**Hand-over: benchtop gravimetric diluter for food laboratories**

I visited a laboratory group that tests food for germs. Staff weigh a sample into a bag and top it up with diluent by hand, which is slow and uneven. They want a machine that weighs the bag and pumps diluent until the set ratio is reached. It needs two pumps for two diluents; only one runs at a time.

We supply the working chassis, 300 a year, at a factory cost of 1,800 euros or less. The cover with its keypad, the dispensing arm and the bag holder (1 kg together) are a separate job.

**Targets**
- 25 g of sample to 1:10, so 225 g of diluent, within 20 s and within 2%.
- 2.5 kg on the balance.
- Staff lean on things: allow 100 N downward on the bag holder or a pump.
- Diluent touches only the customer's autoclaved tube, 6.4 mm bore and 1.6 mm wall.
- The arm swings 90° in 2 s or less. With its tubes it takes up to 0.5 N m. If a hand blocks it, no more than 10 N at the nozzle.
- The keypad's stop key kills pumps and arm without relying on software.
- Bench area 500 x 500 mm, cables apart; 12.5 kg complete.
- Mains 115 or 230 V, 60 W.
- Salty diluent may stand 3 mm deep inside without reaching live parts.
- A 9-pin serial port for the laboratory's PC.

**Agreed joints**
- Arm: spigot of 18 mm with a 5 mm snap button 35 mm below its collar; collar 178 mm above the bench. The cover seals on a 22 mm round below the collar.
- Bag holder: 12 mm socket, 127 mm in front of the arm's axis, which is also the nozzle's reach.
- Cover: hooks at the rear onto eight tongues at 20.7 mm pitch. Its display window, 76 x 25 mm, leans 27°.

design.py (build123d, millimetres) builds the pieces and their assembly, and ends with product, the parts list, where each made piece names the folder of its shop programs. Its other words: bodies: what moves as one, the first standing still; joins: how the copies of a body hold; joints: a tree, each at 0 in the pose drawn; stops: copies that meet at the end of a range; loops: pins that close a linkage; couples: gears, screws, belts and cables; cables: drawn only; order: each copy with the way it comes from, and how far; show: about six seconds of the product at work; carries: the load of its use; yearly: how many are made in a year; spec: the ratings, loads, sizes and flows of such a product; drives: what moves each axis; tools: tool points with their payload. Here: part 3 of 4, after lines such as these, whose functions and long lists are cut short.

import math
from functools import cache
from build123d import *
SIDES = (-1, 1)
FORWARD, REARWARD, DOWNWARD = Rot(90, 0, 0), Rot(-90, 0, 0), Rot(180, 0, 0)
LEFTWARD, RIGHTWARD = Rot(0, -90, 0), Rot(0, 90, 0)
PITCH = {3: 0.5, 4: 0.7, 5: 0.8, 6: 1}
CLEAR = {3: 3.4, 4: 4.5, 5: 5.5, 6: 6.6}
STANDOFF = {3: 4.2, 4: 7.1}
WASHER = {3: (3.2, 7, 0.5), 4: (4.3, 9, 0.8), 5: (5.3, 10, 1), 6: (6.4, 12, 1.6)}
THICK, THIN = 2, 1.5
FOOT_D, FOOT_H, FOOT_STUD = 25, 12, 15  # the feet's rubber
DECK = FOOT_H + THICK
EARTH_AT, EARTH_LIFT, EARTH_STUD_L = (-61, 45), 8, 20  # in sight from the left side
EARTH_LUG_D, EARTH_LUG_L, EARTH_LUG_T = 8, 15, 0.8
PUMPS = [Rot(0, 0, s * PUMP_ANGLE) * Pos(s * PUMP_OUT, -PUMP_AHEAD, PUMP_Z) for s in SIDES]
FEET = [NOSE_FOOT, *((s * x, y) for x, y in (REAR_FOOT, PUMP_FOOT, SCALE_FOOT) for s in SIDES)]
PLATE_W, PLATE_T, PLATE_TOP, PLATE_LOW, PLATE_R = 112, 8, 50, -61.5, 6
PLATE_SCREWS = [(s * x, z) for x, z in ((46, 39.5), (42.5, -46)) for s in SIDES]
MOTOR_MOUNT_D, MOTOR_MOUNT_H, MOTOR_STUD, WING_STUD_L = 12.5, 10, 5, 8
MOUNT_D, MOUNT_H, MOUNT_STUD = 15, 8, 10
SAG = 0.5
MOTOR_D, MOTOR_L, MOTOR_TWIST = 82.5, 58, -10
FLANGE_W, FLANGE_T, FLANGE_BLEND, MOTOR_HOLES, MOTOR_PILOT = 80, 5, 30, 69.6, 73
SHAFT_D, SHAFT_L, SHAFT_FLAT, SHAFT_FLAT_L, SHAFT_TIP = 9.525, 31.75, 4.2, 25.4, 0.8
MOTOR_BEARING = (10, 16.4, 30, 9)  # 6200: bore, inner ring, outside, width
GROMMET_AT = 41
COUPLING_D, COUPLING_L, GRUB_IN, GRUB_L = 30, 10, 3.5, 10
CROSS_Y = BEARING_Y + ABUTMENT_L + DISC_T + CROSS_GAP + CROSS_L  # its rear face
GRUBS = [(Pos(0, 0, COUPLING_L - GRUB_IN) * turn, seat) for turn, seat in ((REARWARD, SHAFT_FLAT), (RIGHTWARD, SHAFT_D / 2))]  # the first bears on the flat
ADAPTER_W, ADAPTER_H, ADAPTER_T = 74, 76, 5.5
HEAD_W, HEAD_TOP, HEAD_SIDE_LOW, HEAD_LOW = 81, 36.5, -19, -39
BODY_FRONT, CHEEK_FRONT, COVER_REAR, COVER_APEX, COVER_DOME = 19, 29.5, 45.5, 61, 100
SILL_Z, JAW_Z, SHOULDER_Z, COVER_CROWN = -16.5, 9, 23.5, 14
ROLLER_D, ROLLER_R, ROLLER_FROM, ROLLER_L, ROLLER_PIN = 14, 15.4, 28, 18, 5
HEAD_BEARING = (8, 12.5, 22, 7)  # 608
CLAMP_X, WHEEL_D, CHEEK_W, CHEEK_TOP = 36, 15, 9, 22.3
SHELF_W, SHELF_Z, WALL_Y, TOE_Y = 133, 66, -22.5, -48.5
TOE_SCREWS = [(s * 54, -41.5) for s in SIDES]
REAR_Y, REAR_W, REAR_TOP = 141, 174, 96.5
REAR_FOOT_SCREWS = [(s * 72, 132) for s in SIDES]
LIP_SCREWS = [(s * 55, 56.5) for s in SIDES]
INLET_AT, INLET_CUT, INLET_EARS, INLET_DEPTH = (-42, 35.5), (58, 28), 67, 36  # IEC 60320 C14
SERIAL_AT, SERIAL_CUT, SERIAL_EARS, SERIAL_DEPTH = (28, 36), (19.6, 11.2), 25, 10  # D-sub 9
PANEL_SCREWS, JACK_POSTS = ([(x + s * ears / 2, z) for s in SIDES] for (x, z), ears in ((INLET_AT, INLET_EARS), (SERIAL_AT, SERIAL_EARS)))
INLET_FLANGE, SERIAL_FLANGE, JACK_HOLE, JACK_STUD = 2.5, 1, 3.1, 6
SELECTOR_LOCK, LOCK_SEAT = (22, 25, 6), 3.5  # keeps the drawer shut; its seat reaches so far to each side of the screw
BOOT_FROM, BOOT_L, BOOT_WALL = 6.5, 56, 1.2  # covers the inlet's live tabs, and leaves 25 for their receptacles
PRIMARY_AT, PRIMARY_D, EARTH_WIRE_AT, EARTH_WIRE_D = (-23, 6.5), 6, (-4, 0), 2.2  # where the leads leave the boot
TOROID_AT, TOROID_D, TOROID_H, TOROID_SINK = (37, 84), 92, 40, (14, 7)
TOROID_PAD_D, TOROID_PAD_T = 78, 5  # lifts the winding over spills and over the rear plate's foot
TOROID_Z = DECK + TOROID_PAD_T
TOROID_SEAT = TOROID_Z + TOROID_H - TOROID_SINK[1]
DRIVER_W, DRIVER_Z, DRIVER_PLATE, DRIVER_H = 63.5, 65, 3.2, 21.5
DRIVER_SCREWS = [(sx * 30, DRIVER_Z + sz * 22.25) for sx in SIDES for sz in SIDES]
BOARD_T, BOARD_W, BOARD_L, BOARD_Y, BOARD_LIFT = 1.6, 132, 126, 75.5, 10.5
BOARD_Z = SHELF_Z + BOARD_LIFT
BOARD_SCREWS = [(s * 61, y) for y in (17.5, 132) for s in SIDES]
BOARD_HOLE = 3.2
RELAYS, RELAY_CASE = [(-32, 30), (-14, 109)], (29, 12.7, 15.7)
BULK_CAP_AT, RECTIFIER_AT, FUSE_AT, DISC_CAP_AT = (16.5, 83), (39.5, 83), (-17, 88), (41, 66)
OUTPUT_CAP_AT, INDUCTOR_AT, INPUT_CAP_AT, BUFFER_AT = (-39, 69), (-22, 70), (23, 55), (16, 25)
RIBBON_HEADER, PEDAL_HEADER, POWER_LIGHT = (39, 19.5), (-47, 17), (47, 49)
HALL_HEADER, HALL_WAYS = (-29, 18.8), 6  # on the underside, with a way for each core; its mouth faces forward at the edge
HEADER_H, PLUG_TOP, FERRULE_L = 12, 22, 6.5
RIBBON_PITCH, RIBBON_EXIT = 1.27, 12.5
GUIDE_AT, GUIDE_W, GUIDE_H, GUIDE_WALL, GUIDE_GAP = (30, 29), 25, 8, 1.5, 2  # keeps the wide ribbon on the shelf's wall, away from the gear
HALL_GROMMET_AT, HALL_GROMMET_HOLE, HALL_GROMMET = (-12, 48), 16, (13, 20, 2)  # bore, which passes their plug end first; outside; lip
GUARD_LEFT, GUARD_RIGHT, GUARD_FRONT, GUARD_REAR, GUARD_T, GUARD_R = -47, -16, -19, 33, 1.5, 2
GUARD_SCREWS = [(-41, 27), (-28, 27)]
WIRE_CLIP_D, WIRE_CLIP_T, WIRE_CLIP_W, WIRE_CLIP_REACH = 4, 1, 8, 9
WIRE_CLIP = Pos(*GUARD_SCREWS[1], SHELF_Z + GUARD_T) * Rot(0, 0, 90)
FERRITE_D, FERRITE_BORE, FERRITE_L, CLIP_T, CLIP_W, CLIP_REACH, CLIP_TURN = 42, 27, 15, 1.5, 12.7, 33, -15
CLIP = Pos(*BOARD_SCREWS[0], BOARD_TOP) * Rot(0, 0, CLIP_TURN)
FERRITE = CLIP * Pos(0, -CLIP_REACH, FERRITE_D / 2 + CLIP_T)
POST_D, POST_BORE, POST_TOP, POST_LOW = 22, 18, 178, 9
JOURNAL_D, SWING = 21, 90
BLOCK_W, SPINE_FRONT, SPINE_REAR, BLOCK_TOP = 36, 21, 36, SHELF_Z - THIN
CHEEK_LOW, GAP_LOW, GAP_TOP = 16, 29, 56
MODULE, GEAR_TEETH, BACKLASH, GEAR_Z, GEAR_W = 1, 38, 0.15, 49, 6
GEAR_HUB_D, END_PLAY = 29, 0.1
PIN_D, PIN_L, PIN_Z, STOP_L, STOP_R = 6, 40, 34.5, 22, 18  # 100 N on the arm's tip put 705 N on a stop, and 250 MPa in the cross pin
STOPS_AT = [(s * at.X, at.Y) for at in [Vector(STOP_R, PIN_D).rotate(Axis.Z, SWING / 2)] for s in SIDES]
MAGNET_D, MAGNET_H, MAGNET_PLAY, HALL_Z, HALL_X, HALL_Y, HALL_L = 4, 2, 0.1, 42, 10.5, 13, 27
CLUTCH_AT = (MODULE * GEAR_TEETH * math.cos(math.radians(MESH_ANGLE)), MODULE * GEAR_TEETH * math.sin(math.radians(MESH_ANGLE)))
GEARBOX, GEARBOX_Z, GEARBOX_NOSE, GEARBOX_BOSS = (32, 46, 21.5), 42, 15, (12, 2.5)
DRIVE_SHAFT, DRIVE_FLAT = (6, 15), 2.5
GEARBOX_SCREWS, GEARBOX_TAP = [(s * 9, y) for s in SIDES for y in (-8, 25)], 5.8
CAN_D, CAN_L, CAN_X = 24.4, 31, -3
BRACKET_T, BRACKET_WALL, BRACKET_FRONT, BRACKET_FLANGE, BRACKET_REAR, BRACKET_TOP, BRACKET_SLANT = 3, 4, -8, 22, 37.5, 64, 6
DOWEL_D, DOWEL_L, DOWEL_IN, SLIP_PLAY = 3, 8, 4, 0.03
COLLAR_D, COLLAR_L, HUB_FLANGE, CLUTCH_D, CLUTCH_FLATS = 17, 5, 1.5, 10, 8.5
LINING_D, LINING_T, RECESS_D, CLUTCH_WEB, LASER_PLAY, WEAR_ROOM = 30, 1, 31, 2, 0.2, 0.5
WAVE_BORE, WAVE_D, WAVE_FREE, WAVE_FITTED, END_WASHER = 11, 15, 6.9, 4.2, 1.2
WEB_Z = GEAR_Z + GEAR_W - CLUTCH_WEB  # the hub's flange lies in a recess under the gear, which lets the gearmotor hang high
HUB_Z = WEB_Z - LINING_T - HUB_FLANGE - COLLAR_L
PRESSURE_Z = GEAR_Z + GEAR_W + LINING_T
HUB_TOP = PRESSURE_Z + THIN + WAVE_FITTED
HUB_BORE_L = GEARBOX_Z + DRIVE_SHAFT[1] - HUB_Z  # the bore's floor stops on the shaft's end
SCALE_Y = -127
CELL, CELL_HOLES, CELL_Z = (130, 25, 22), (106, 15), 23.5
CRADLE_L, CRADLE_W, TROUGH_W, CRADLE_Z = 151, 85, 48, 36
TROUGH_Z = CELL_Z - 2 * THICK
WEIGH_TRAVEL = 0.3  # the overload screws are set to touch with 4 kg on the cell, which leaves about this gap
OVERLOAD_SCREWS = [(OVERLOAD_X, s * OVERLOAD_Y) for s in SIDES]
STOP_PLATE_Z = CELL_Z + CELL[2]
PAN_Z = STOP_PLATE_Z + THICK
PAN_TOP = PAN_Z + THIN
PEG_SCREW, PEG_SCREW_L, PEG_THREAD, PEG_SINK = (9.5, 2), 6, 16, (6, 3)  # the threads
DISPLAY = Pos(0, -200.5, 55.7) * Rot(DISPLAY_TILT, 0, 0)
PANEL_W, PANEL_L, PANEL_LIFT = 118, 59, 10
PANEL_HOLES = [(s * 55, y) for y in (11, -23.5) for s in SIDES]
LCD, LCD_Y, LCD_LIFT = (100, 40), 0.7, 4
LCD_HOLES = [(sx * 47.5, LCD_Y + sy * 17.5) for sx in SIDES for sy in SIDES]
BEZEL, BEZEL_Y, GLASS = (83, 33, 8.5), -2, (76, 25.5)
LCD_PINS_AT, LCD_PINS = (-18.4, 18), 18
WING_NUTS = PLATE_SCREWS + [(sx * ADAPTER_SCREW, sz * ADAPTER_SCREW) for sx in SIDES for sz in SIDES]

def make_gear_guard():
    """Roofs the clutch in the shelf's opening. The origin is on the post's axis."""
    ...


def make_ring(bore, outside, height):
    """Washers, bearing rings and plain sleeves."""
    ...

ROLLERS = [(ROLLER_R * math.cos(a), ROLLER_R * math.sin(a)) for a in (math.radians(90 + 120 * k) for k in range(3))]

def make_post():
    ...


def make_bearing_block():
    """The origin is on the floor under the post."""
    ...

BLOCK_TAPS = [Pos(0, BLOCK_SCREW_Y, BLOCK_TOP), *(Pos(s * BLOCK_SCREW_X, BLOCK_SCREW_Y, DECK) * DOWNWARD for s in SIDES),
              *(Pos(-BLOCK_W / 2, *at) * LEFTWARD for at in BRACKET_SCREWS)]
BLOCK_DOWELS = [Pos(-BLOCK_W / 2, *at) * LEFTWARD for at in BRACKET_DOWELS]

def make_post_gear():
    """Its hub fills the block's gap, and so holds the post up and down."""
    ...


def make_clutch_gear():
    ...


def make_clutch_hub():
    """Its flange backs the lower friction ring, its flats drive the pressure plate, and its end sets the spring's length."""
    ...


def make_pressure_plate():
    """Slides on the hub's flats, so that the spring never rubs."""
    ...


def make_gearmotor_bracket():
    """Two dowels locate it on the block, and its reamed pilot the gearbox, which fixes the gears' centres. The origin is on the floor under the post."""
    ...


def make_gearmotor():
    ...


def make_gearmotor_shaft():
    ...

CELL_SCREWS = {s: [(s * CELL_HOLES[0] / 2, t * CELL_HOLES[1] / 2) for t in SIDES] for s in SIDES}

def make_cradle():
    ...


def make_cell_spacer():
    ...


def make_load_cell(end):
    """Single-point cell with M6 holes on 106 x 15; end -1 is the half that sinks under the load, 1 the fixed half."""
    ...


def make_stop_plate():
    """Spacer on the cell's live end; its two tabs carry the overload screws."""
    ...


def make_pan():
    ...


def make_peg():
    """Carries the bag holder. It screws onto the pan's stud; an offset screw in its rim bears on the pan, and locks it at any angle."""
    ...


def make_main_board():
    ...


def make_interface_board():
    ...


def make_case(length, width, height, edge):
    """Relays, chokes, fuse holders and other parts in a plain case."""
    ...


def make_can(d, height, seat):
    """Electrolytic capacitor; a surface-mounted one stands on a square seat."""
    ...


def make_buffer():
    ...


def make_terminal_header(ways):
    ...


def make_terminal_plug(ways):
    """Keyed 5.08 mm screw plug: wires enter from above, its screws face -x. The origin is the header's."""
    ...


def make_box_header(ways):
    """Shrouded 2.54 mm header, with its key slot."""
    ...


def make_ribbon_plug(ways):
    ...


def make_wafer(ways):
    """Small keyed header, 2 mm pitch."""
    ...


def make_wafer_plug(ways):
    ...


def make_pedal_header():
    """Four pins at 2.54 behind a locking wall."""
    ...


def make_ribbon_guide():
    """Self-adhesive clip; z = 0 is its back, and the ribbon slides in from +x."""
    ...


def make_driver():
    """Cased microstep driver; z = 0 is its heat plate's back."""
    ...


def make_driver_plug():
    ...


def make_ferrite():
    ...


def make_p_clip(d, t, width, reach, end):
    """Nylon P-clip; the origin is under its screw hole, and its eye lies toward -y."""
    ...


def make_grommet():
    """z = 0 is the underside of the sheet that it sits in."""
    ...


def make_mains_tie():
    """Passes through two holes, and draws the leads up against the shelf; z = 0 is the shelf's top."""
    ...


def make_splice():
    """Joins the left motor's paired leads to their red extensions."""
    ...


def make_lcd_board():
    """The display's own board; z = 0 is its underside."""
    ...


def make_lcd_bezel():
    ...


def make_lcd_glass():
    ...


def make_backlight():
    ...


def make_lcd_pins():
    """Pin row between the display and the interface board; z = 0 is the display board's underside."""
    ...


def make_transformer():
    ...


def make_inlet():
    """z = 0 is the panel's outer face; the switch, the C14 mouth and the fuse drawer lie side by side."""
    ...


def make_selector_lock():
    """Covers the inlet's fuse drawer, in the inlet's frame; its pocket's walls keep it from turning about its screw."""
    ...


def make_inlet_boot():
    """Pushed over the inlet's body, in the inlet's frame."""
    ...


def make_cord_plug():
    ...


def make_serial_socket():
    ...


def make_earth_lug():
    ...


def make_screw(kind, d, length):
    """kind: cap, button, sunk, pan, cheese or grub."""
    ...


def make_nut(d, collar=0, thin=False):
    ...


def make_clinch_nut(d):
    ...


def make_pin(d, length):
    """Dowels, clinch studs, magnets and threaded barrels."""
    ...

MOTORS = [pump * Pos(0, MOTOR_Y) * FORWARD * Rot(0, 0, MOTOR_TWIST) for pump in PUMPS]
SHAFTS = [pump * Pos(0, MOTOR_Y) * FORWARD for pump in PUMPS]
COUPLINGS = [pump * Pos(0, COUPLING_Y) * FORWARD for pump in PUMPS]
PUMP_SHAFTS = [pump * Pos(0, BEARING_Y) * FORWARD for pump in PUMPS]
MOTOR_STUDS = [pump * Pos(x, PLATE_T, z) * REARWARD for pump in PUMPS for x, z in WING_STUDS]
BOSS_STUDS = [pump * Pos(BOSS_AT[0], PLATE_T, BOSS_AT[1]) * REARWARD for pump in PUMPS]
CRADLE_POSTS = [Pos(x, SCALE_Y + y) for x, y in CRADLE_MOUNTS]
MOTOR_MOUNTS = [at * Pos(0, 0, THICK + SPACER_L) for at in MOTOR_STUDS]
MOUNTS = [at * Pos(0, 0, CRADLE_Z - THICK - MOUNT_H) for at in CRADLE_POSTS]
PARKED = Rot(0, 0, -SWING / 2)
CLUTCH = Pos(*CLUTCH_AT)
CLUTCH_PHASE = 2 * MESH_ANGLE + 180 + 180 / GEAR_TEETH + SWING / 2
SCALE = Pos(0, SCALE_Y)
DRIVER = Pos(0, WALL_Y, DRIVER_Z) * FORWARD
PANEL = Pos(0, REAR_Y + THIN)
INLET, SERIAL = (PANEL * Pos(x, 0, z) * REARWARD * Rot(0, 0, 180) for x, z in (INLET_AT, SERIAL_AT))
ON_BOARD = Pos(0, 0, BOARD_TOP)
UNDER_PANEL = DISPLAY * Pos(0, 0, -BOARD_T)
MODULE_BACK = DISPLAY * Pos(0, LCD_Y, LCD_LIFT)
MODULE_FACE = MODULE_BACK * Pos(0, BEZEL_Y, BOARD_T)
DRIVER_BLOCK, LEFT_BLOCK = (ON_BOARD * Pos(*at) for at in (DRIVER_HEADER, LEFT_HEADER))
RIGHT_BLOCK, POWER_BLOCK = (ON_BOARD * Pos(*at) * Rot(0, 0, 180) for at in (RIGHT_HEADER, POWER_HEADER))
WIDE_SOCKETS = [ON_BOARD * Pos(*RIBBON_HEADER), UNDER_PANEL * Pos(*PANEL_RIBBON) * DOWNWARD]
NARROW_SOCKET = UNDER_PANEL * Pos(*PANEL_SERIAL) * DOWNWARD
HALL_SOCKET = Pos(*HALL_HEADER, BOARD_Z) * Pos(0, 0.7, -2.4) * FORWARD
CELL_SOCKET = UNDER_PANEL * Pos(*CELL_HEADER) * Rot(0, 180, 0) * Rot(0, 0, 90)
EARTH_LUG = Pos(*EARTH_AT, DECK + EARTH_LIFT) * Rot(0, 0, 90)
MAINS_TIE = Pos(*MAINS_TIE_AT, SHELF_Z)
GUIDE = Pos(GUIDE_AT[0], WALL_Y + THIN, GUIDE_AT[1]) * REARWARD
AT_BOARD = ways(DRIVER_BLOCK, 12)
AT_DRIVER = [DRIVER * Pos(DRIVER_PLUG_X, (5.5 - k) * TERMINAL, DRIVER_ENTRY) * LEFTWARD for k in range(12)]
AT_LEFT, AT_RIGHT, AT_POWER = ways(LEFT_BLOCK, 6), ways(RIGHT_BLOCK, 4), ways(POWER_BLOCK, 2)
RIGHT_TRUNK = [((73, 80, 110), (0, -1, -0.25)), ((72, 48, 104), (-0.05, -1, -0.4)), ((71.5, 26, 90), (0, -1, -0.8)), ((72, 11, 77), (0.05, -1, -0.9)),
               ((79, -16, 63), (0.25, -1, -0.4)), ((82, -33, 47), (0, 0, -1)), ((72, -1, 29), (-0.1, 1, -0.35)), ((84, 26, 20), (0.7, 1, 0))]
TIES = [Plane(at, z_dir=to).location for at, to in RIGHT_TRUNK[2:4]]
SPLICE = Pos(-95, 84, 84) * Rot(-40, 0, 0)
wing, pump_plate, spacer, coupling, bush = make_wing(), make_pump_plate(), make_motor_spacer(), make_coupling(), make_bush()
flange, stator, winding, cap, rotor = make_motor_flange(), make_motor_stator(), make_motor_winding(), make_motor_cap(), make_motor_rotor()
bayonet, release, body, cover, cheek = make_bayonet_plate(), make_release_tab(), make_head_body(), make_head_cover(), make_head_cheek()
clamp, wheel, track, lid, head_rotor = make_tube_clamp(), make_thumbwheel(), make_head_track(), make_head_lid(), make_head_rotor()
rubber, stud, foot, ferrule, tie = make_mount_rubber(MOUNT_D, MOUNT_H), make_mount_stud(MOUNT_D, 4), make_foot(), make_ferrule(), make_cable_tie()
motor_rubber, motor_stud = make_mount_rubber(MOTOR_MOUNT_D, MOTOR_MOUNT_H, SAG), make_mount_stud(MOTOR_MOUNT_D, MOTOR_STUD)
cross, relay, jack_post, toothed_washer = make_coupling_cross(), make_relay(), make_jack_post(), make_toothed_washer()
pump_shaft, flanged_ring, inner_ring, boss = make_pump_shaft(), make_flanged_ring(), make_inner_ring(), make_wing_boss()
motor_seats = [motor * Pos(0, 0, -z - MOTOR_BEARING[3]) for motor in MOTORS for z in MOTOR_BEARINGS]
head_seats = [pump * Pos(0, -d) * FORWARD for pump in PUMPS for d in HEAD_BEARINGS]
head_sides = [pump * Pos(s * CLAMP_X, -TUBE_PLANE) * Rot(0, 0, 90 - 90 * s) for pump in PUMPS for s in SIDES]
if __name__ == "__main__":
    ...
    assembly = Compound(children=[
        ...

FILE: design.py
        *[Pos(*at) * foot for at in FEET],  # Foot
        *[Pos(*at, DECK) * make_clinch_nut(6) for at in FEET],  # Foot nut
        *[Pos(*at, FOOT_H) * DOWNWARD * make_clinch_nut(4) for at in TOE_SCREWS + REAR_FOOT_SCREWS],  # Base nut
        *[Pos(*at, DECK + THIN) * make_screw("pan", 4, 6) for at in TOE_SCREWS + REAR_FOOT_SCREWS],  # Chassis screw
        *[Pos(x, REAR_Y - THIN, z) * FORWARD * make_clinch_nut(4) for x, z in LIP_SCREWS],  # Shelf nut
        *[PANEL * Pos(x, 0, z) * REARWARD * make_screw("pan", 4, 6) for x, z in LIP_SCREWS],  # Shelf screw

        *[pump * Pos(x, PLATE_T + THICK, z) * REARWARD * make_clinch_nut(4) for pump in PUMPS for x, z in WING_NUTS],  # Wing nut insert
        *[at * make_pin(MOTOR_STUD, WING_STUD_L) for at in MOTOR_STUDS],  # Wing stud
        *[at * make_pin(MOTOR_STUD, WING_STUD_L) for at in BOSS_STUDS],  # Boss stud
        *[at * Pos(0, 0, THICK) * boss for at in BOSS_STUDS],  # Wing boss
        *[pump * FORWARD * pump_plate for pump in PUMPS],  # Pump plate
        *[at * flanged_ring for at in PUMP_SHAFTS],  # Pump bearing outer ring
        *[at * inner_ring for at in PUMP_SHAFTS],  # Pump bearing inner ring
        *[at * pump_shaft for at in PUMP_SHAFTS],  # Pump shaft
        *[pump * Pos(x, 0.12, z) * FORWARD * make_screw("sunk", 4, 14) for pump in PUMPS for x, z in PLATE_SCREWS],  # Plate screw
        *[at * Pos(0, 0, THICK) * spacer for at in MOTOR_STUDS],  # Motor spacer
        *[at * motor_rubber for at in MOTOR_MOUNTS],  # Motor mount
        *[at * end * motor_stud for at in MOTOR_MOUNTS for end in (DOWNWARD, Pos(0, SAG, MOTOR_MOUNT_H))],  # Motor mount stud
        *[at * Pos(0, SAG, MOTOR_MOUNT_H + FLANGE_T) * make_nut(MOTOR_STUD) for at in MOTOR_MOUNTS],  # Motor nut
        *[at * flange for at in MOTORS],  # Motor flange
        *[at * stator for at in MOTORS],  # Motor stator
        *[at * winding for at in MOTORS],  # Motor winding
        *[at * cap for at in MOTORS],  # Motor end cap
        *[at * rotor for at in SHAFTS],  # Motor rotor
        *[at * make_ring(MOTOR_BEARING[1], *MOTOR_BEARING[2:]) for at in motor_seats],  # Motor bearing outer ring
        *[at * make_ring(*MOTOR_BEARING[:2], MOTOR_BEARING[3]) for at in motor_seats],  # Motor bearing inner ring
        *[at * coupling for at in COUPLINGS],  # Coupling
        *[at * hole * Pos(0, 0, seat + GRUB_L) * make_screw("grub", 4, GRUB_L) for at in COUPLINGS for hole, seat in GRUBS],  # Coupling set screw
        *[pump * Pos(0, CROSS_Y) * FORWARD * cross for pump in PUMPS],  # Coupling cross

        *[pump * bayonet for pump in PUMPS],  # Bayonet plate
        *[pump * release for pump in PUMPS],  # Release tab
        *[pump * Pos(x, 0.12 - ADAPTER_T, z) * FORWARD * make_screw("sunk", 4, 20) for pump in PUMPS for x, z in WING_NUTS[4:]],  # Bayonet screw
        *[pump * body for pump in PUMPS],  # Head body
        *[pump * cover for pump in PUMPS],  # Head cover
        *[pump * Pos(s * CLAMP_X, -(BODY_FRONT + CHEEK_FRONT) / 2, SILL_Z) * cheek for pump in PUMPS for s in SIDES],  # Head cheek
        *[at * clamp for at in head_sides],  # Tube clamp
        *[at * Pos(0, 0, HEAD_SIDE_LOW) * wheel for at in head_sides],  # Thumbwheel
        *[pump * track for pump in PUMPS],  # Head track
        *[pump * lid for pump in PUMPS],  # Head lid
        *[pump * head_rotor for pump in PUMPS],  # Head rotor
        *[pump * Pos(x, -ROLLER_FROM, z) * FORWARD * make_ring(ROLLER_PIN + 0.1, ROLLER_D, ROLLER_L) for pump in PUMPS for x, z in ROLLERS],  # Roller
        *[at * make_ring(HEAD_BEARING[1], *HEAD_BEARING[2:]) for at in head_seats],  # Head bearing outer ring
        *[at * make_ring(*HEAD_BEARING[:2], HEAD_BEARING[3]) for at in head_seats],  # Head bearing inner ring

        make_bearing_block(),  # Bearing block-1
        *[at * bush for at in (Pos(0, 0, CHEEK_LOW), Pos(0, 0, BLOCK_TOP) * DOWNWARD)],  # Bush
        *[at * Pos(0, 0, t) * make_screw("button", 4, 10) for at, t in zip(BLOCK_TAPS, (THIN, THICK, THICK, BRACKET_WALL, BRACKET_WALL))],  # Block screw

        *[at * Pos(0, 0, -DOWEL_IN) * make_pin(DOWEL_D, DOWEL_L) for at in BLOCK_DOWELS],  # Bracket dowel
        *[Pos(*at, CHEEK_LOW) * make_pin(PIN_D, STOP_L) for at in STOPS_AT],  # Stop dowel
        *[Pos(s * HALL_X, HALL_Y, HALL_Z) * REARWARD * make_pin(5, HALL_L) for s in SIDES],  # Hall switch
        *[Pos(s * HALL_X, SPINE_REAR, HALL_Z) * REARWARD * make_nut(5, thin=True) for s in SIDES],  # Hall switch nut
        PARKED * Pos(0, 0, POST_LOW) * make_post(),  # Post-1
        PARKED * Pos(0, 0, GAP_LOW + END_PLAY) * make_post_gear(),  # Post gear-1
        PARKED * Pos(-PIN_L / 2, 0, PIN_Z) * RIGHTWARD * make_pin(PIN_D, PIN_L),  # Cross pin-1
        PARKED * Pos(0, JOURNAL_D / 2, HALL_Z) * REARWARD * make_pin(MAGNET_D, MAGNET_H),  # Magnet-1
        make_gearmotor_bracket(),  # Gearmotor bracket-1
        CLUTCH * Pos(0, 0, GEARBOX_Z) * make_gearmotor(),  # Gearmotor-1
        CLUTCH * Pos(0, 0, GEARBOX_Z) * make_gearmotor_shaft(),  # Gearmotor shaft-1
        *[CLUTCH * Pos(*at, GEARBOX_Z + BRACKET_T) * make_screw("button", 3, 8) for at in GEARBOX_SCREWS],  # Gearmotor screw
        CLUTCH * Pos(0, 0, HUB_Z) * make_clutch_hub(),  # Clutch hub-1
        CLUTCH * Pos(0, -DRIVE_FLAT - 5, HUB_Z + COLLAR_L / 2) * FORWARD * make_screw("grub", 3, 5),  # Clutch set screw-1
        CLUTCH * Pos(0, 0, GEAR_Z) * Rot(0, 0, CLUTCH_PHASE) * make_clutch_gear(),  # Clutch gear-1
        *[CLUTCH * Pos(0, 0, z - LINING_T) * make_ring(CLUTCH_D + LASER_PLAY, LINING_D, LINING_T) for z in (WEB_Z, PRESSURE_Z)],  # Friction ring
        CLUTCH * Pos(0, 0, PRESSURE_Z) * make_pressure_plate(),  # Pressure plate-1
        CLUTCH * Pos(0, 0, HUB_TOP - WAVE_FITTED) * make_ring(WAVE_BORE, WAVE_D, WAVE_FITTED),  # Clutch spring-1
        CLUTCH * Pos(0, 0, HUB_TOP) * make_ring(WASHER[4][0], WAVE_D, END_WASHER),  # Clutch washer-1
        CLUTCH * Pos(0, 0, HUB_TOP + END_WASHER) * make_screw("button", 4, 5),  # Clutch screw-1
        Pos(0, 0, SHELF_Z) * make_gear_guard(),  # Gear guard-1
        *[Pos(*at, SHELF_Z - THIN) * DOWNWARD * make_clinch_nut(3) for at in GUARD_SCREWS],  # Guard nut
        *[Pos(*at, SHELF_Z + GUARD_T + t) * make_screw("pan", 3, 8) for at, t in zip(GUARD_SCREWS, (0, 2 * WIRE_CLIP_T))],  # Guard screw
        WIRE_CLIP * make_p_clip(WIRE_CLIP_D, WIRE_CLIP_T, WIRE_CLIP_W, WIRE_CLIP_REACH, 3.5),  # Wire clip-1
        Pos(*HALL_GROMMET_AT, SHELF_Z - THIN) * make_grommet(),  # Grommet-1

        *[at * Pos(0, 0, FOOT_H) * make_ring(4, STANDOFF[4], CRADLE_Z - THICK - MOUNT_H - FOOT_H) for at in CRADLE_POSTS],  # Cradle standoff
        *[at * rubber for at in MOUNTS],  # Rubber mount
        *[at * end * stud for at in MOUNTS for end in (DOWNWARD, Pos(0, 0, MOUNT_H))],  # Mount stud
        SCALE * Pos(0, 0, TROUGH_Z) * make_cradle(),  # Cradle-1
        *[at * Pos(0, 0, CRADLE_Z) * make_ring(*WASHER[4]) for at in CRADLE_POSTS],  # Cradle washer
        *[at * Pos(0, 0, CRADLE_Z + WASHER[4][2]) * make_nut(4, 1.8) for at in CRADLE_POSTS],  # Cradle nut
        SCALE * Pos(CELL_HOLES[0] / 2, 0, CELL_Z - THICK) * make_cell_spacer(),  # Cell spacer-1
        SCALE * Pos(0, 0, CELL_Z) * make_load_cell(1),  # Load cell fixed end-1
        SCALE * Pos(0, 0, CELL_Z) * make_load_cell(-1),  # Load cell live end-1
        *[SCALE * Pos(*at, TROUGH_Z) * DOWNWARD * make_screw("button", 6, 16) for at in CELL_SCREWS[1]],  # Cell screw
        SCALE * Pos(0, 0, STOP_PLATE_Z) * make_stop_plate(),  # Stop plate-1
        *[SCALE * Pos(*at, CRADLE_Z + WEIGH_TRAVEL + 16) * make_screw("cap", 3, 16) for at in OVERLOAD_SCREWS],  # Overload screw
        *[SCALE * Pos(*at, PAN_Z) * make_nut(3) for at in OVERLOAD_SCREWS],  # Overload nut
        SCALE * Pos(0, 0, PAN_Z) * make_pan(),  # Pan-1
        *[SCALE * Pos(*at, PAN_TOP) * make_ring(*WASHER[6]) for at in CELL_SCREWS[-1]],  # Pan washer
        *[SCALE * Pos(*at, PAN_TOP + WASHER[6][2]) * make_screw("cap", 6, 16) for at in CELL_SCREWS[-1]],  # Pan screw
        SCALE * Pos(0, 0, PAN_Z) * make_pin(5, 15),  # Peg stud-1
        SCALE * Pos(0, 0, PAN_TOP) * make_peg(),  # Peg-1
        SCALE * Pos(*PEG_SCREW, PAN_TOP + PEG_SCREW_L) * make_screw("cap", 3, PEG_SCREW_L),  # Peg screw-1

        *[Pos(*at, SHELF_Z - THIN) * make_ring(3, STANDOFF[3], BOARD_LIFT + THIN) for at in BOARD_SCREWS],  # Board standoff
        Pos(0, BOARD_Y, BOARD_Z) * make_main_board(),  # Main board-1
        *[ON_BOARD * Pos(*at) * make_screw("cap", 3, 8) for at in BOARD_SCREWS[1:]],  # Board screw
        CLIP * Pos(0, 0, 2 * CLIP_T) * make_screw("button", 3, 10),  # Clip screw-1
        CLIP * make_p_clip(FERRITE_D, CLIP_T, CLIP_W, CLIP_REACH, 5.5),  # Ferrite clip-1
        FERRITE * RIGHTWARD * make_ferrite(),  # Ferrite ring-1
        *[ON_BOARD * Pos(*at) * relay for at in RELAYS],  # Relay
        ON_BOARD * Pos(*BULK_CAP_AT) * make_can(35, 30, 0),  # Bulk capacitor-1
        ON_BOARD * Pos(*OUTPUT_CAP_AT) * make_can(12.5, 13.5, 2),  # Output capacitor-1
        ON_BOARD * Pos(*INPUT_CAP_AT) * make_can(8, 10, 1.5),  # Input capacitor-1
        ON_BOARD * Pos(*INDUCTOR_AT) * make_case(12, 12, 6, 2.5),  # Choke-1
        ON_BOARD * Pos(*RECTIFIER_AT) * make_case(3.6, 22, 20, 0.6),  # Rectifier-1
        ON_BOARD * Pos(*DISC_CAP_AT) * make_case(5, 2.6, 5, 1.2),  # Ceramic capacitor-1
        ON_BOARD * Pos(*FUSE_AT) * make_case(24, 9, 9, 1),  # Fuse holder-1
        ON_BOARD * Pos(*BUFFER_AT) * make_buffer(),  # Buffer chip-1
        DRIVER_BLOCK * make_terminal_header(12),  # Driver header-1
        DRIVER_BLOCK * make_terminal_plug(12),  # Driver harness plug-1
        LEFT_BLOCK * make_terminal_header(6),  # Left header-1
        LEFT_BLOCK * make_terminal_plug(6),  # Left plug-1
        RIGHT_BLOCK * make_terminal_header(4),  # Right header-1
        RIGHT_BLOCK * make_terminal_plug(4),  # Right plug-1
        POWER_BLOCK * make_terminal_header(2),  # Power header-1
        POWER_BLOCK * make_terminal_plug(2),  # Power plug-1
        *[at * ferrule for at in AT_BOARD + AT_DRIVER + AT_LEFT + AT_RIGHT],  # Blue ferrule
        *[at * ferrule for at in AT_POWER],  # Red ferrule
        *[at * make_box_header(16) for at in WIDE_SOCKETS],  # Ribbon header
        *[at * make_ribbon_plug(16) for at in WIDE_SOCKETS],  # Ribbon plug
        GUIDE * make_ribbon_guide(),  # Ribbon guide-1
        ON_BOARD * Pos(*PEDAL_HEADER) * make_pedal_header(),  # Pedal header-1
        HALL_SOCKET * make_wafer(HALL_WAYS),  # Hall header-1
        HALL_SOCKET * make_wafer_plug(HALL_WAYS),  # Hall plug-1
        CELL_SOCKET * make_wafer(5),  # Sensor header-1
        CELL_SOCKET * make_wafer_plug(5),  # Sensor plug-1
        *[at * tie for at in TIES],  # Cable tie
        SPLICE * make_splice(),  # Lead splice-1
        DRIVER * make_driver(),  # Stepper driver-1
        DRIVER * make_driver_plug(),  # Driver terminal strip-1
        *[Pos(x, WALL_Y + THIN, z) * REARWARD * make_clinch_nut(3) for x, z in DRIVER_SCREWS],  # Driver nut
        *[Pos(x, WALL_Y - DRIVER_PLATE, z) * FORWARD * make_screw("cap", 3, 8) for x, z in DRIVER_SCREWS],  # Driver screw

        Pos(*TOROID_AT, DECK) * make_ring(CLEAR[5], TOROID_PAD_D, TOROID_PAD_T),  # Transformer pad-1
        Pos(*TOROID_AT, TOROID_Z) * make_transformer(),  # Transformer-1
        Pos(*TOROID_AT, FOOT_H) * DOWNWARD * make_clinch_nut(5),  # Transformer nut-1
        Pos(*TOROID_AT, TOROID_SEAT) * make_ring(*WASHER[5]),  # Transformer washer-1
        Pos(*TOROID_AT, TOROID_SEAT + WASHER[5][2]) * make_screw("cap", 5, 45),  # Transformer screw-1
        INLET * make_inlet(),  # Mains inlet-1
        INLET * make_inlet_boot(),  # Inlet boot-1
        INLET * make_cord_plug(),  # Cord plug-1
        SERIAL * make_serial_socket(),  # Serial socket-1
        *[Pos(x, REAR_Y, z) * FORWARD * make_clinch_nut(3) for x, z in PANEL_SCREWS],  # Panel nut
        INLET * Pos(-INLET_EARS / 2, 0, INLET_FLANGE) * make_screw("pan", 3, 6),  # Panel screw-1
        INLET * make_selector_lock(),  # Selector lock-1
        INLET * Pos(INLET_EARS / 2, 0, INLET_FLANGE + SELECTOR_LOCK[2]) * make_screw("pan", 3, 12),  # Lock screw-1
        *[PANEL * Pos(x, SERIAL_FLANGE, z) * REARWARD * jack_post for x, z in JACK_POSTS],  # Jack post
        *[Pos(x, REAR_Y, z) * FORWARD * Rot(0, 0, 30) * make_nut(3) for x, z in JACK_POSTS],  # Jack nut
        Pos(*EARTH_AT, FOOT_H) * make_pin(4, EARTH_STUD_L),  # Earth stud-1
        Pos(*EARTH_AT, DECK) * make_ring(WASHER[4][0], EARTH_LUG_D, EARTH_LIFT),  # Earth spacer-1
        EARTH_LUG * make_earth_lug(),  # Earth lug-1
        EARTH_LUG * Pos(0, 0, EARTH_LUG_T) * make_nut(4, 1.8),  # Earth nut-1
        MAINS_TIE * make_mains_tie(),  # Mains tie-1

        *[UNDER_PANEL * Pos(*at, -PANEL_LIFT) * make_ring(3, STANDOFF[3], PANEL_LIFT) for at in PANEL_HOLES],  # Display standoff
        UNDER_PANEL * make_interface_board(),  # Interface board-1
        *[DISPLAY * Pos(*at) * toothed_washer for at in PANEL_HOLES],  # Display washer
        *[DISPLAY * Pos(*at, WASHER[3][2]) * make_screw("cap", 3, 8) for at in PANEL_HOLES],  # Display screw
        NARROW_SOCKET * make_box_header(10),  # Serial header-1
        NARROW_SOCKET * make_ribbon_plug(10),  # Serial plug-1
        MODULE_BACK * make_lcd_board(),  # LCD board-1
        MODULE_BACK * Pos(*LCD_PINS_AT) * make_lcd_pins(),  # LCD pin row-1
        MODULE_FACE * make_lcd_bezel(),  # LCD bezel-1
        MODULE_FACE * make_lcd_glass(),  # LCD glass-1
        MODULE_FACE * Pos(BEZEL[0] / 2, 0) * make_backlight(),  # LCD backlight-1
        *[DISPLAY * Pos(*at) * make_ring(BOARD_HOLE, 5, LCD_LIFT) for at in LCD_HOLES],  # LCD spacer
        *[DISPLAY * Pos(*at, LCD_LIFT + BOARD_T) * make_screw("cheese", 3, 10) for at in LCD_HOLES],  # LCD screw
        *[UNDER_PANEL * Pos(*at) * DOWNWARD * make_nut(3) for at in LCD_HOLES],  # LCD nut
    ])

# ---------------------------------------------------------------- pieces

def made(folder, material, finish, **more):
    return {"folder": folder, "material": material, "finish": finish, **more}


def bought(name, finish, grams, material=None, **more):
    return {"bought": name, "finish": finish, "grams": grams, **({"material": material} if material else {}), **more}


def thread(male, d, start, end):
    return {"male": male, "d": d, "pitch": PITCH[d], "from": list(start), "to": list(end)}


def standard(name):
    return {"bought": name, "finish": "stainless steel"}


def clinched(name):
    return {**standard(name), "material": "stainless steel 420"}


STAINLESS, ACETAL = "stainless steel 304", "acetal (POM)"
SATIN, BLUE, CREAM, BLACK = "brushed stainless steel", "#2470c8 plastic", "#e4e1cb plastic", "#1b1c1f plastic"
GREEN, WHITE = "#3f8a52 plastic", "#f2f2ee plastic"
MOTOR = f"hybrid stepper motor NEMA 34 round, 1.8 deg, 8 leads, 3 A, 1.8 N m, shaft {SHAFT_D} x {SHAFT_L} with flat"
BEARING = "flanged ball bearing F6803-2RS, 17 x 26 x 5, stainless, sealed"
HEAD = "peristaltic pump head 313D, three rollers, flip-top"
BAYONET = "bayonet mounting plate for 313 pump head"
MOUNT, MOTOR_MOUNT = "rubber mount 15 x 8, M4 x 10 male-male", "rubber mount 12.5 x 10, M5 x 10 male-male, 55 Shore A, 7.5 N/mm in shear"
GEARMOTOR = "worm gear motor 24 V 3 W, 10 rpm, 0.8 N m, self-locking"
LCD_MODULE = "graphic LCD module 100 x 40, blue, 5 V, LED backlight"
CELL_UNIT = "single-point load cell 5 kg, 2 mV/V, 350 ohm, 0.4 mm at rated load, 150% safe overload, IP66, 130 x 25 x 22"

PIECES = {
    "Base": made("base", STAINLESS, SATIN),
    "Wing": made("wing", STAINLESS, SATIN),
    "Display bracket": made("display_bracket", STAINLESS, SATIN),
    "Shelf": made("shelf", STAINLESS, SATIN),
    "Rear plate": made("rear_plate", STAINLESS, SATIN),
    "Pump plate": made("pump_plate", ACETAL, BLUE),
    "Motor spacer": made("motor_spacer", ACETAL, BLUE),
    "Wing boss": made("wing_boss", ACETAL, BLUE),
    "Coupling": made("coupling", "stainless steel 303", "stainless steel"),
    "Coupling cross": made("coupling_cross", ACETAL, BLACK),
    "Pump shaft": made("pump_shaft", "stainless steel 303", "stainless steel"),
    "Bearing block": made("bearing_block", "aluminium 6061-T6", "black anodised aluminium"),
    "Bush": made("bush", ACETAL, BLACK),
    "Post": made("post", STAINLESS, "polished stainless steel"),
    "Post gear": made("post_gear", ACETAL, WHITE),
    "Clutch gear": made("clutch_gear", "brass C360", "brass"),
    "Clutch hub": made("clutch_hub", "stainless steel 303", "stainless steel", threads=[thread(False, 4, (0, 0, HUB_BORE_L), (0, 0, HUB_TOP - HUB_Z))]),
    "Pressure plate": made("pressure_plate", STAINLESS, SATIN),
    "Gearmotor bracket": made("gearmotor_bracket", "aluminium 6061-T6", "black anodised aluminium"),
    "Gear guard": made("gear_guard", ACETAL, BLACK),
    "Selector lock": made("selector_lock", ACETAL, BLACK),
    "Cradle": made("cradle", STAINLESS, SATIN),
    "Cell spacer": made("cell_spacer", STAINLESS, SATIN),
    "Stop plate": made("stop_plate", STAINLESS, SATIN, threads=[thread(False, 3, (*at, 0), (*at, THICK)) for at in OVERLOAD_SCREWS]),
    "Pan": made("pan", STAINLESS, SATIN),
    "Peg": made("peg", ACETAL, WHITE),
    "Main board": made("main_board", "FR4", "#2c5a28 plastic"),
    "Interface board": made("interface_board", "FR4", "#4b6a1c plastic"),

    "Motor flange": bought(MOTOR, "aluminium", 215, "aluminium A380"),
    "Motor stator": bought(MOTOR, "#232326 paint", 640),
    "Motor winding": bought(MOTOR, "copper", 230, "copper"),
    "Motor end cap": bought(MOTOR, "aluminium", 130, "aluminium A380"),
    "Motor rotor": bought(MOTOR, "steel", 325),
    "Motor bearing outer ring": bought(MOTOR, "steel", 21),
    "Motor bearing inner ring": bought(MOTOR, "steel", 9),
    "Pump bearing outer ring": bought(BEARING, "stainless steel", 6),
    "Pump bearing inner ring": bought(BEARING, "stainless steel", 3),
    "Rubber mount": bought(MOUNT, "black rubber", 1.5, "rubber NR"),
    "Mount stud": bought(MOUNT, "zinc steel", 2.1, threads=[thread(True, 4, (0, 0, 0), (0, 0, MOUNT_STUD))]),
    "Motor mount": bought(MOTOR_MOUNT, "black rubber", 1.3, "rubber NR"),
    "Motor mount stud": bought(MOTOR_MOUNT, "zinc steel", 2.3, threads=[thread(True, MOTOR_STUD, (0, 0, 0), (0, 0, MOUNT_STUD))]),
    "Bayonet plate": bought(BAYONET, BLACK, 38, "PA6-GF30"),
    "Release tab": bought(BAYONET, CREAM, 1, "PA6-GF30", flexible=True),
    "Head body": bought(HEAD, BLACK, 95, "PA6-GF30"),
    "Head cover": bought(HEAD, BLACK, 50, "PA6-GF30"),
    "Head cheek": bought(HEAD, CREAM, 3, "PA6-GF30"),
    "Tube clamp": bought(HEAD, CREAM, 4, "PA6-GF30"),
    "Thumbwheel": bought(HEAD, CREAM, 1.5, ACETAL),
    "Head track": bought(HEAD, CREAM, 48, "PA6-GF30"),
    "Head lid": bought(HEAD, CREAM, 22, "PA6-GF30"),
    "Head rotor": bought(HEAD, "stainless steel", 65),
    "Roller": bought(HEAD, "#55565a plastic", 3.5, "PBT-GF30"),
    "Head bearing outer ring": bought(HEAD, "steel", 8),
    "Head bearing inner ring": bought(HEAD, "steel", 4),
    "Gearmotor": bought(GEARMOTOR, "zinc steel", 150, threads=[thread(False, 3, (*at, 0), (*at, -GEARBOX_TAP)) for at in GEARBOX_SCREWS]),
    "Gearmotor shaft": bought(GEARMOTOR, "steel", 15),
    "Friction ring": bought("torque limiter lining 30 x 10.2 x 1, dry, friction 0.4", "#4a3a2c plastic", 1.1, "bakelite"),
    "Clutch spring": bought(f"crest-to-crest wave spring {WAVE_D} x {WAVE_BORE}, free length {WAVE_FREE}, 80 N at {WAVE_FITTED}, 30 N/mm", "stainless steel", 1, "stainless spring steel 301"),
    "Clutch washer": bought("wide washer 4.3 x 15 x 1.2", "stainless steel", 1.5, STAINLESS),
    "Hall switch": bought("Hall switch 5 V, M5 threaded barrel, open collector", "stainless steel", 4, threads=[thread(True, 5, (0, 0, 0), (0, 0, HALL_L))]),
    **{name: bought(CELL_UNIT, "aluminium", 75, "aluminium 7075-T6", threads=[thread(False, 6, (*at, 0), (*at, CELL[2])) for at in CELL_SCREWS[s]])
       for name, s in (("Load cell live end", -1), ("Load cell fixed end", 1))},
    "Foot": bought("rubber foot 25 x 12 with M6 x 15 stud", "black rubber", 12, threads=[thread(True, 6, (0, 0, FOOT_H), (0, 0, FOOT_H + FOOT_STUD))]),

    "Relay": bought("relay RT424005, 5 V coil, two changeover contacts 8 A", "#e2400f plastic", 13),
    "Bulk capacitor": bought("electrolytic capacitor 6800 uF 63 V, snap-in 35 x 30", BLACK, 40),
    "Output capacitor": bought("electrolytic capacitor 1000 uF 16 V, SMD 12.5 x 13.5", "aluminium", 2.5),
    "Input capacitor": bought("electrolytic capacitor 47 uF 63 V, SMD 8 x 10", "aluminium", 1),
    "Choke": bought("shielded choke 100 uH 1.7 A, 12 x 12", "#2a2b2d plastic", 3),
    "Rectifier": bought("bridge rectifier GBU4D, 4 A 200 V", BLACK, 4),
    "Ceramic capacitor": bought("ceramic capacitor 100 nF 100 V, leaded", "#e0a020 plastic", 0.3),
    "Fuse holder": bought("fuse holder 5 x 20 with cover and fuse T5 A", BLACK, 4),
    "Buffer chip": bought("hex Schmitt inverter 74HC14, SO-14", BLACK, 0.2),
    **{name: bought(f"terminal header MSTBVA 5.08, {n} ways, 12 A", GREEN, 0.4 * n)
       for name, n in (("Driver header", 12), ("Left header", 6), ("Right header", 4), ("Power header", 2))},
    **{name: bought(f"screw terminal plug MSTB 5.08, {n} ways, 12 A", GREEN, 1.7 * n)
       for name, n in (("Driver harness plug", 12), ("Left plug", 6), ("Right plug", 4), ("Power plug", 2))},
    "Blue ferrule": bought("crimp terminal, insulated ferrule 0.75 mm2", "#3b82d8 plastic", 0.1, "copper"),
    "Red ferrule": bought("crimp terminal, insulated ferrule 1 mm2", "#d0281e plastic", 0.1, "copper"),
    "Ribbon header": bought("box header 2.54, 16 ways", BLACK, 2),
    "Ribbon plug": bought("IDC ribbon plug 2.54, 16 ways", BLACK, 2),
    "Serial header": bought("box header 2.54, 10 ways, SMD", BLACK, 1.5),
    "Serial plug": bought("IDC ribbon plug 2.54, 10 ways", BLACK, 1.5),
    "Ribbon guide": bought("self-adhesive flat cable clip, 22 wide", WHITE, 1, "PA6"),
    "Pedal header": bought("wire-to-board header KK 2.54 with friction lock, 4 ways", CREAM, 0.5),
    "Hall header": bought(f"wire-to-board header PH 2.0, side entry, {HALL_WAYS} ways", CREAM, 0.3),
    "Hall plug": bought(f"crimp plug PH 2.0, {HALL_WAYS} ways", WHITE, 0.3),
    "Sensor header": bought("wire-to-board header PH 2.0, 5 ways", CREAM, 0.3),
    "Sensor plug": bought("crimp plug PH 2.0, 5 ways", WHITE, 0.3),
    "Stepper driver": bought("microstep driver R701, 24 to 80 V, 7 A", "#18181a paint", 90),
    "Driver terminal strip": bought("plug-in screw terminal 5.08, 12 ways, 10 A", BLACK, 15),
    "Ferrite ring": bought("ferrite ring core 42 x 27 x 15", "#262628 paint", 58),
    "Ferrite clip": bought("nylon P-clip 42 x 12.7", WHITE, 4, "PA6"),
    "Cable tie": bought("nylon cable tie 2.5 mm", WHITE, 0.3, "PA6"),
    "Mains tie": bought("nylon cable tie 2.5 x 100", WHITE, 0.3, "PA6"),
    "Wire clip": bought("nylon P-clip 4 x 8", BLACK, 0.3, "PA6"),
    "Grommet": bought("open rubber grommet, bore 13, for a hole of 16 in sheet of 1.5", "black rubber", 1, "rubber CR"),
    "Lead splice": bought("crimp splice block, 4 ways", "#d8d8d0 plastic", 2),
    "Transformer": bought("toroidal transformer 2 x 115 V to 24 V, 100 VA, potted centre, sheathed primary lead 150 long, with thermal fuse", BLACK, 1150),
    "Transformer pad": bought("neoprene mounting pad 78 x 5 for a toroid", "black rubber", 32, "rubber CR"),
    "Inlet boot": bought(f"insulating boot for a power entry module, {BOOT_L} deep", BLACK, 17, "PVC"),
    "Mains inlet": bought("power entry module IEC C14 with two-pole switch, and a drawer that holds two fuses T1.25 A and the 115/230 V selector", BLACK, 55),
    "Cord plug": bought("mains cord 3 x 0.75 mm2 with moulded-on IEC C13 connector and strain relief", "#9a9a96 plastic", 35),
    "Serial socket": bought("D-sub 9 socket, IDC", "zinc steel", 7),
    "Jack post": bought("D-sub jack post, M3 x 6 stud, 4-40 UNC socket", "nickel", 1, threads=[thread(True, 3, (0, 0, 0), (0, 0, -JACK_STUD))]),
    "Earth lug": bought("ring crimp terminal M4", "tin", 1),
    "Earth spacer": bought("stainless spacer 4.3 x 8 x 8", "stainless steel", 2.3, STAINLESS),
    "LCD board": bought(LCD_MODULE, "#1c8a42 paint", 13),
    "LCD pin row": bought(LCD_MODULE, "tin", 1.5),
    "LCD bezel": bought(LCD_MODULE, "#101012 paint", 8),
    "LCD glass": bought(LCD_MODULE, "#101c5a plastic", 24),
    "LCD backlight": bought(LCD_MODULE, WHITE, 1),
    "LCD spacer": bought("nylon spacer 3.2 x 5 x 4", WHITE, 0.1, "PA6"),
    "Display washer": bought("toothed lock washer M3, outside teeth", "stainless steel", 0.1, STAINLESS),
    "LCD screw": bought("slotted cheese head screw ISO 1207 M3 x 10", "zinc steel", 0.8, threads=[thread(True, 3, (0, 0, 0), (0, 0, -10))]),

    **{name: clinched(size) for name, size in {
        "Foot nut": "CLINCH M6", "Base nut": "CLINCH M4", "Shelf nut": "CLINCH M4", "Wing nut insert": "CLINCH M4", "Driver nut": "CLINCH M3",
        "Panel nut": "CLINCH M3", "Transformer nut": "CLINCH M5", "Guard nut": "CLINCH M3",
        "Wing stud": "STUD M5x8", "Boss stud": "STUD M5x8", "Earth stud": "STUD M4x20", "Peg stud": "STUD M5x15",
        "Cradle standoff": "STANDOFF M4x14", "Board standoff": "STANDOFF M3x12", "Display standoff": "STANDOFF M3x10"}.items()},
    **{name: standard(size) for name, size in {
        "Chassis screw": "ISO7045 M4x6", "Shelf screw": "ISO7045 M4x6", "Panel screw": "ISO7045 M3x6", "Lock screw": "ISO7045 M3x12", "Guard screw": "ISO7045 M3x8", "Jack nut": "ISO4032 M3",
        "Plate screw": "ISO10642 M4x14", "Bayonet screw": "ISO10642 M4x20",
        "Coupling set screw": "ISO4026 M4x10", "Clutch set screw": "ISO4026 M3x5", "Clutch screw": "ISO7380 M4x5", "Motor nut": "ISO4032 M5",  # fitted with threadlocker
        "Block screw": "ISO7380 M4x10", "Gearmotor screw": "ISO7380 M3x8", "Cell screw": "ISO7380 M6x16", "Clip screw": "ISO7380 M3x10",
        "Overload screw": "ISO4762 M3x16", "Pan screw": "ISO4762 M6x16", "Peg screw": "ISO4762 M3x6", "Board screw": "ISO4762 M3x8",
        "Driver screw": "ISO4762 M3x8", "Display screw": "ISO4762 M3x8", "Transformer screw": "ISO4762 M5x45",
        "Overload nut": "ISO4032 M3", "LCD nut": "ISO4032 M3", "Cradle nut": "ISO10511 M4", "Earth nut": "ISO10511 M4",
        "Cradle washer": "ISO7089 M4", "Pan washer": "ISO7089 M6", "Transformer washer": "ISO7089 M5", "Hall switch nut": "ISO4035 M5",
        "Stop dowel": "ISO2338 6x22", "Cross pin": "ISO2338 6x40", "Bracket dowel": "ISO2338 3x8", "Magnet": "MAGNET 4x2"}.items()},
}


# ---------------------------------------------------------------- wiring

def spot(place, x=0, y=0, z=0):
    return (place * Pos(x, y, z)).position


def way(place, x, y, z):
    return spot(place, x, y, z) - place.position


def cable(d, finish, *runs):
    """A run is a list of (point, direction)."""
    return {"d": d, "finish": finish, "through": [["frame", [round(v, 2) for v in at], [round(v, 3) for v in Vector(to).normalized()]] for run in runs for at, to in run]}


def backward(run):
    return [(at, -Vector(to)) for at, to in reversed(run)]


def bend(start, heading, toward, radius, angle):
    """An arc that leaves start along heading, as a run."""
    heading, toward = Vector(heading).normalized(), Vector(toward).normalized()
    return [(Vector(start) + (heading * math.sin(a) + toward * (1 - math.cos(a))) * radius, heading * math.cos(a) + toward * math.sin(a))
            for a in map(math.radians, range(0, angle + 1, 45))]


def strand(trunk, across, up=0, side=None):
    """One wire of a bundle: the trunk's points are (point, direction), moved sideways and up."""
    run, side = [], side and Vector(side)
    for at, to in trunk:
        to = Vector(to).normalized()
        side = (side - to * side.dot(to) if side else Vector(0, 0, 1).cross(to)).normalized()
        run.append((Vector(at) + side * across + to.cross(side) * up, to))
    return run


def ferrule_end(place, turn=0, off=0):
    """A wire leaves its ferrule straight."""
    at = place * Rot(0, 0, turn)
    return [(spot(at, off, 0, 1.6), way(at, 0, 0, 1)), (spot(at, off, 0, FERRULE_L), way(at, 0, 0, 1))]


def pack(k, columns, pitch, count):
    """Place of the k-th wire in a bundle's section."""
    rows = math.ceil(count / columns)
    return (k % columns - (columns - 1) / 2) * pitch, (k // columns - (rows - 1) / 2) * pitch


RED, WIRE = "#c8101c plastic", 2.1
THROUGH = way(FERRITE, 1, 0, 0)
TO_RING = [((-84, 30, 120), (-0.35, -1, -0.1)), ((-87, 8, 117), (0.1, -1, -0.45)), (spot(FERRITE, -7, 3.5, 4), THROUGH + Vector(0, -0.15, -0.25)),
           (spot(FERRITE, 7, 3.5, 1.5), THROUGH + Vector(0, -0.15, -0.15))]
RING_LOOP = [((-51, -33, 96), (0, -1, -0.3)), ((-58, -58, 90), (-0.55, -1, -0.1)), ((-76, -69, 91), (-1, 0.1, 0.15)), ((-89, -55, 97), (-0.3, 1, 0.25)),
             ((-88, -32, 102), (0.1, 1, 0)), (spot(FERRITE, -8, -5, -2), THROUGH + Vector(0, 0.3, -0.25)), (spot(FERRITE, 7, -5, -5), THROUGH + Vector(0, -0.15, -0.25))]


def driver_wire(k):
    """Ground, supply and the four phases go through the ferrite twice; disable, direction, step, 5 V and the current-setting pair once."""
    start, end = spot(AT_BOARD[k]), spot(AT_DRIVER[k])
    arch = [(start + Vector(-8.5, -3, 16), (-1, -0.6, 0.25))]
    trunk = strand(TO_RING, *pack(k, 4, WIRE + 0.1, 12))[int(k > 4):]
    loop = strand(RING_LOOP, *pack(k, 2, WIRE + 0.1, 6)) if k < 6 else []
    drop = [(end + Vector(-16 - k / 2, 4, 4 + k), (0.25, -0.25, -0.3 - k / 6))] if k > 1 else []
    return cable(WIRE, RED if k else "black plastic", ferrule_end(AT_BOARD[k]), arch, trunk, loop, drop, backward(ferrule_end(AT_DRIVER[k])))

def motor_lead(motor, k):
    """Out of the grommet under the motor."""
    x, z = pack(k, 4, 1.9, 8)
    return [(spot(motor, x, -MOTOR_D / 2 - 2, z - GROMMET_AT), way(motor, 0, -1, 0))]


LEAD, LEAD_COLOURS = 1.7, ("#e86a14", "#f2f2ee", "#151515", "#f2f2ee", "#c8101c", "#f2f2ee", "#1c7a48", "#f2f2ee")


def right_lead(k):
    """The motor's eight leads are paired, two in a ferrule."""
    at = AT_RIGHT[k // 2]
    arch = [(spot(at) + Vector(7, -4 - k % 2 * 2, 13), (0.8, -0.8, 0))]
    return cable(LEAD, LEAD_COLOURS[k] + " plastic", ferrule_end(at, 90, (k % 2 - 0.5) * 1.2), arch, strand(RIGHT_TRUNK, *pack(k, 3, LEAD + 0.1, 10)), backward(motor_lead(MOTORS[1], k)))


def toroid_rim(angle, z):
    return Vector(*TOROID_AT, z) + Vector(TOROID_D / 2, 0).rotate(Axis.Z, angle)


def secondary(k):
    loop = [((66, 78 - 4 * k, 121 + 3 * k), (1, -0.3, 0)), ((72 + 3 * k, 64 - 2 * k, 116 + 2 * k), (-0.3, -1, -0.5)), ((61 + 4 * k, 44, 110), (0, -1, -0.7))]
    under = [((71, -2 - 2 * k, 58), (-0.3, -0.3, -1)), ((61, 8, 42), (-0.5, 1, -0.4)), (toroid_rim(-72 + 4 * k, 34), (-0.4, 1, 0))]
    return cable(1.9, "#e8d820 plastic", ferrule_end(AT_POWER[k]), loop, strand(RIGHT_TRUNK, *pack(8 + k, 3, LEAD + 0.1, 10))[2:4], under)


def left_arch(k):
    start = spot(AT_LEFT[k])
    return [*ferrule_end(AT_LEFT[k]), (start + Vector(-11, -1, 16), (-1, -0.15, 0)), (start + Vector(-28, -6, 1), (-0.45, -0.3, -1))]


def left_extension(k):
    x, y = pack(k, 2, 4, 4)
    return cable(WIRE, RED, left_arch(k), [(spot(SPLICE, x, y, 6), way(SPLICE, 0, 0, -1))])


def left_lead(k):
    x, y = pack(k // 2, 2, 4, 4)
    trunk = [((-92, 80, 52), (0.1, 0.1, -1)), ((-92, 76, 28), (-0.1, -0.6, -1)), ((-100, 62, 19), (-0.6, -1, 0))]
    return cable(LEAD, LEAD_COLOURS[k] + " plastic", [(spot(SPLICE, x + (k % 2 - 0.5) * LEAD, y, -6), way(SPLICE, 0, 0, -1))],
                 strand(trunk, *pack(k, 3, LEAD + 0.1, 8)), backward(motor_lead(MOTORS[0], k)))


def gearmotor_wire(k):
    """Runs in between the motor's tail and the inlet's boot."""
    tail = Vector(CLUTCH_AT[0] + CAN_X + 12 * k - 6, CLUTCH_AT[1] + GEARBOX[1] - GEARBOX_NOSE + CAN_L, GEARBOX_Z - GEARBOX[2] / 2)
    r = 7.5 + 2.3 * k
    drop = [((-80 - 3 * k, 86 - 3 * k, 64), (0.1, -0.3, -1)), ((-76 - 3 * k, tail.Y + r, 42), (0.3, 0, -1)), ((-65, tail.Y + r, tail.Z), (1, 0, 0))]
    return cable(WIRE, RED, left_arch(4 + k), drop, bend(tail + Vector(-r, r), (1, 0, 0), (0, -1, 0), r, 90))


def hall_wire(k, core):
    """Supply, signal and ground of one switch, each from its own way of the plug, whose pin 1 is on the right; the loop on the guard is the slack for plugging it in."""
    plug, clip, hole = spot(HALL_SOCKET, 0, 0, 9), spot(WIRE_CLIP, 0, -WIRE_CLIP_REACH, WIRE_CLIP_D / 2 + WIRE_CLIP_T), Vector(*HALL_GROMMET_AT, SHELF_Z)
    across, pitch = 1 - core, 1.2
    layer = pitch * SIDES[k] / 2
    loop = bend((plug.X, 0, clip.Z + 1), (0, -1, 0), (1, 0, 0), (clip.X - plug.X) / 2, 180)
    held = [(clip + Vector(0, s * WIRE_CLIP_W / 2), (0, 1, 0)) for s in SIDES]
    down = [(hole + Vector(-3.5, -7, 5.5), (0.5, 1, 0)), (hole, (0, 0, -1)), (hole + Vector(0, 0, -5), (0, 0, -1))]
    turn = [((-11, 46, 48), (0, -0.1, -1))] if k == 0 else [((-5, 50, 48), (1, -0.1, -0.6)), ((4, 46.5, 43), (1, -0.2, -0.2))]
    tail = [((SIDES[k] * HALL_X, HALL_Y + HALL_L, HALL_Z), (0, -1, 0))]
    return cable(1.1, ("#d8d8d4", "#1c7a48", "#151515")[core] + " plastic", strand([(plug, (0, -1, 0))], 4 * across + SIDES[k]),
                 strand([*loop, *held, *down], pitch * across, layer), strand([*down[-1:], *turn, *tail], pitch * across, side=(-1, 0, 0))[1:])


def ribbon(count, finish, stripe, trunk):
    """Its conductors side by side along x; the marked one, on the right, is pin 1 at both ends."""
    return [cable(RIBBON_PITCH, finish if k < count - 1 else stripe, [(Vector(at) + Vector((k - (count - 1) / 2) * RIBBON_PITCH, 0, 0), to) for at, to in trunk]) for k in range(count)]


IN_GUIDE = [(spot(GUIDE, 0, s * GUIDE_H / 2, GUIDE_WALL + GUIDE_GAP / 2), (0, 0, -1)) for s in SIDES]
WIDE_RIBBON = [(spot(WIDE_SOCKETS[0], 0, -3.1, RIBBON_EXIT), (0, -1, 0)), ((36, 1, 81), (-0.3, -0.8, -1)), ((31, -10, 66), (-0.15, -0.45, -1)), ((30, -16, 45), (0, -0.2, -1)),
               *IN_GUIDE, ((28.5, -25, 19), (-0.3, -1, -0.2)), ((24.5, -40, 17.8), (-0.1, -1, 0)), ((24, -50, 17.8), (0, -1, 0)), ((24, -70, 16.2), (0, -1, 0)), ((24, -166, 16.2), (0, -1, 0)),
               ((26, -186, 36), (0, -0.2, 1)), (spot(WIDE_SOCKETS[1], 0, 3.1, RIBBON_EXIT), way(DISPLAY, 0, 1, 0))]
NARROW_RIBBON = [((SERIAL_AT[0], REAR_Y - 8, SERIAL_AT[1] + 5.3), (0, 0, 1)), ((SERIAL_AT[0], REAR_Y - 8, 50), (0, 0, 1)), ((SERIAL_AT[0], 122, 62), (0, -1, 0)),
                 ((SERIAL_AT[0], 46, 62), (0, -1, 0)), ((27, 34, 50), (0, 0, -1)), ((27, 34, 26), (0, 0, -1)), ((26, 22, 14.8), (0, -1, 0)), ((24, -8, 14.8), (-0.2, -1, 0)),
                 ((17, -30, 16.4), (-0.3, -1, 0)), ((13, -50, 16.4), (-0.1, -1, 0)), ((12, -66, 14.8), (0, -1, 0)), ((12, -160, 14.8), (0, -1, 0)), ((12, -195, 23), (0, -1, 0.35)),
                 ((12, -207, 32), (0, -0.2, 1)), (spot(NARROW_SOCKET, 0, 3.1, RIBBON_EXIT), way(DISPLAY, 0, 1, 0))]
CELL_CABLE = [((CELL[0] / 2, SCALE_Y, CELL_Z + CELL[2] / 2), (1, 0, 0)), ((78, -125, 34.5), (1, 0.3, 0)), ((91, -110, 30), (0, 1, -0.35)), ((78, -96, 22), (-1, 0, -0.4)),
              ((64.5, -111, 16.2), (0, -1, 0)), ((63, -145, 16.2), (-0.25, -1, 0)), ((55.5, -172, 17.5), (0, -1, 0.2)), (spot(CELL_SOCKET, 0, 0, 9), way(DISPLAY, 0, 0, 1))]
CORD = [(spot(INLET, 0, 0, 44), (0, 1, 0)), ((-44, 235, 16), (-0.1, 1, -0.5)), ((-78, 271, 3.3), (-1, 0, 0)), ((-157, 250, 3.3), (-1, -0.25, 0)),
        ((-226, 247, 3.3), (-1, 0.2, 0)), ((-330, 266, 3.3), (-1, 0.1, 0))]


def through_boot(at):
    return [(spot(INLET, *at, -depth), (0, -1, 0)) for depth in (INLET_DEPTH, BOOT_FROM + BOOT_L)]


def half_turn(start, heading, end):
    """From start round to end, which lies beside it."""
    across = Vector(end) - Vector(start)
    return bend(start, heading, across, across.length / 2, 180)


# Both leads slide in the boot, and are long enough to be put on the inlet's tabs outside the rear plate. The earth has the most slack, before the tie and in all
PRIMARY_OUT, EARTH_OUT = through_boot(PRIMARY_AT), through_boot(EARTH_WIRE_AT)
PRIMARY_TIED, EARTH_TIED = spot(MAINS_TIE, 1.5, 0, -THIN - PRIMARY_D / 2), spot(MAINS_TIE, -3.2, 0, -THIN - EARTH_WIRE_D / 2)
ON_BOOT = Vector(EARTH_OUT[1][0].X, EARTH_OUT[1][0].Y, 52)
PRIMARY = cable(PRIMARY_D, "#151515 plastic", PRIMARY_OUT[:1], half_turn(*PRIMARY_OUT[1], PRIMARY_TIED),
                bend(PRIMARY_TIED, (0, 1, 0), (1, 0, -0.15), 22, 90)[1:], [(toroid_rim(157, 54), (1, 0, -0.15))])
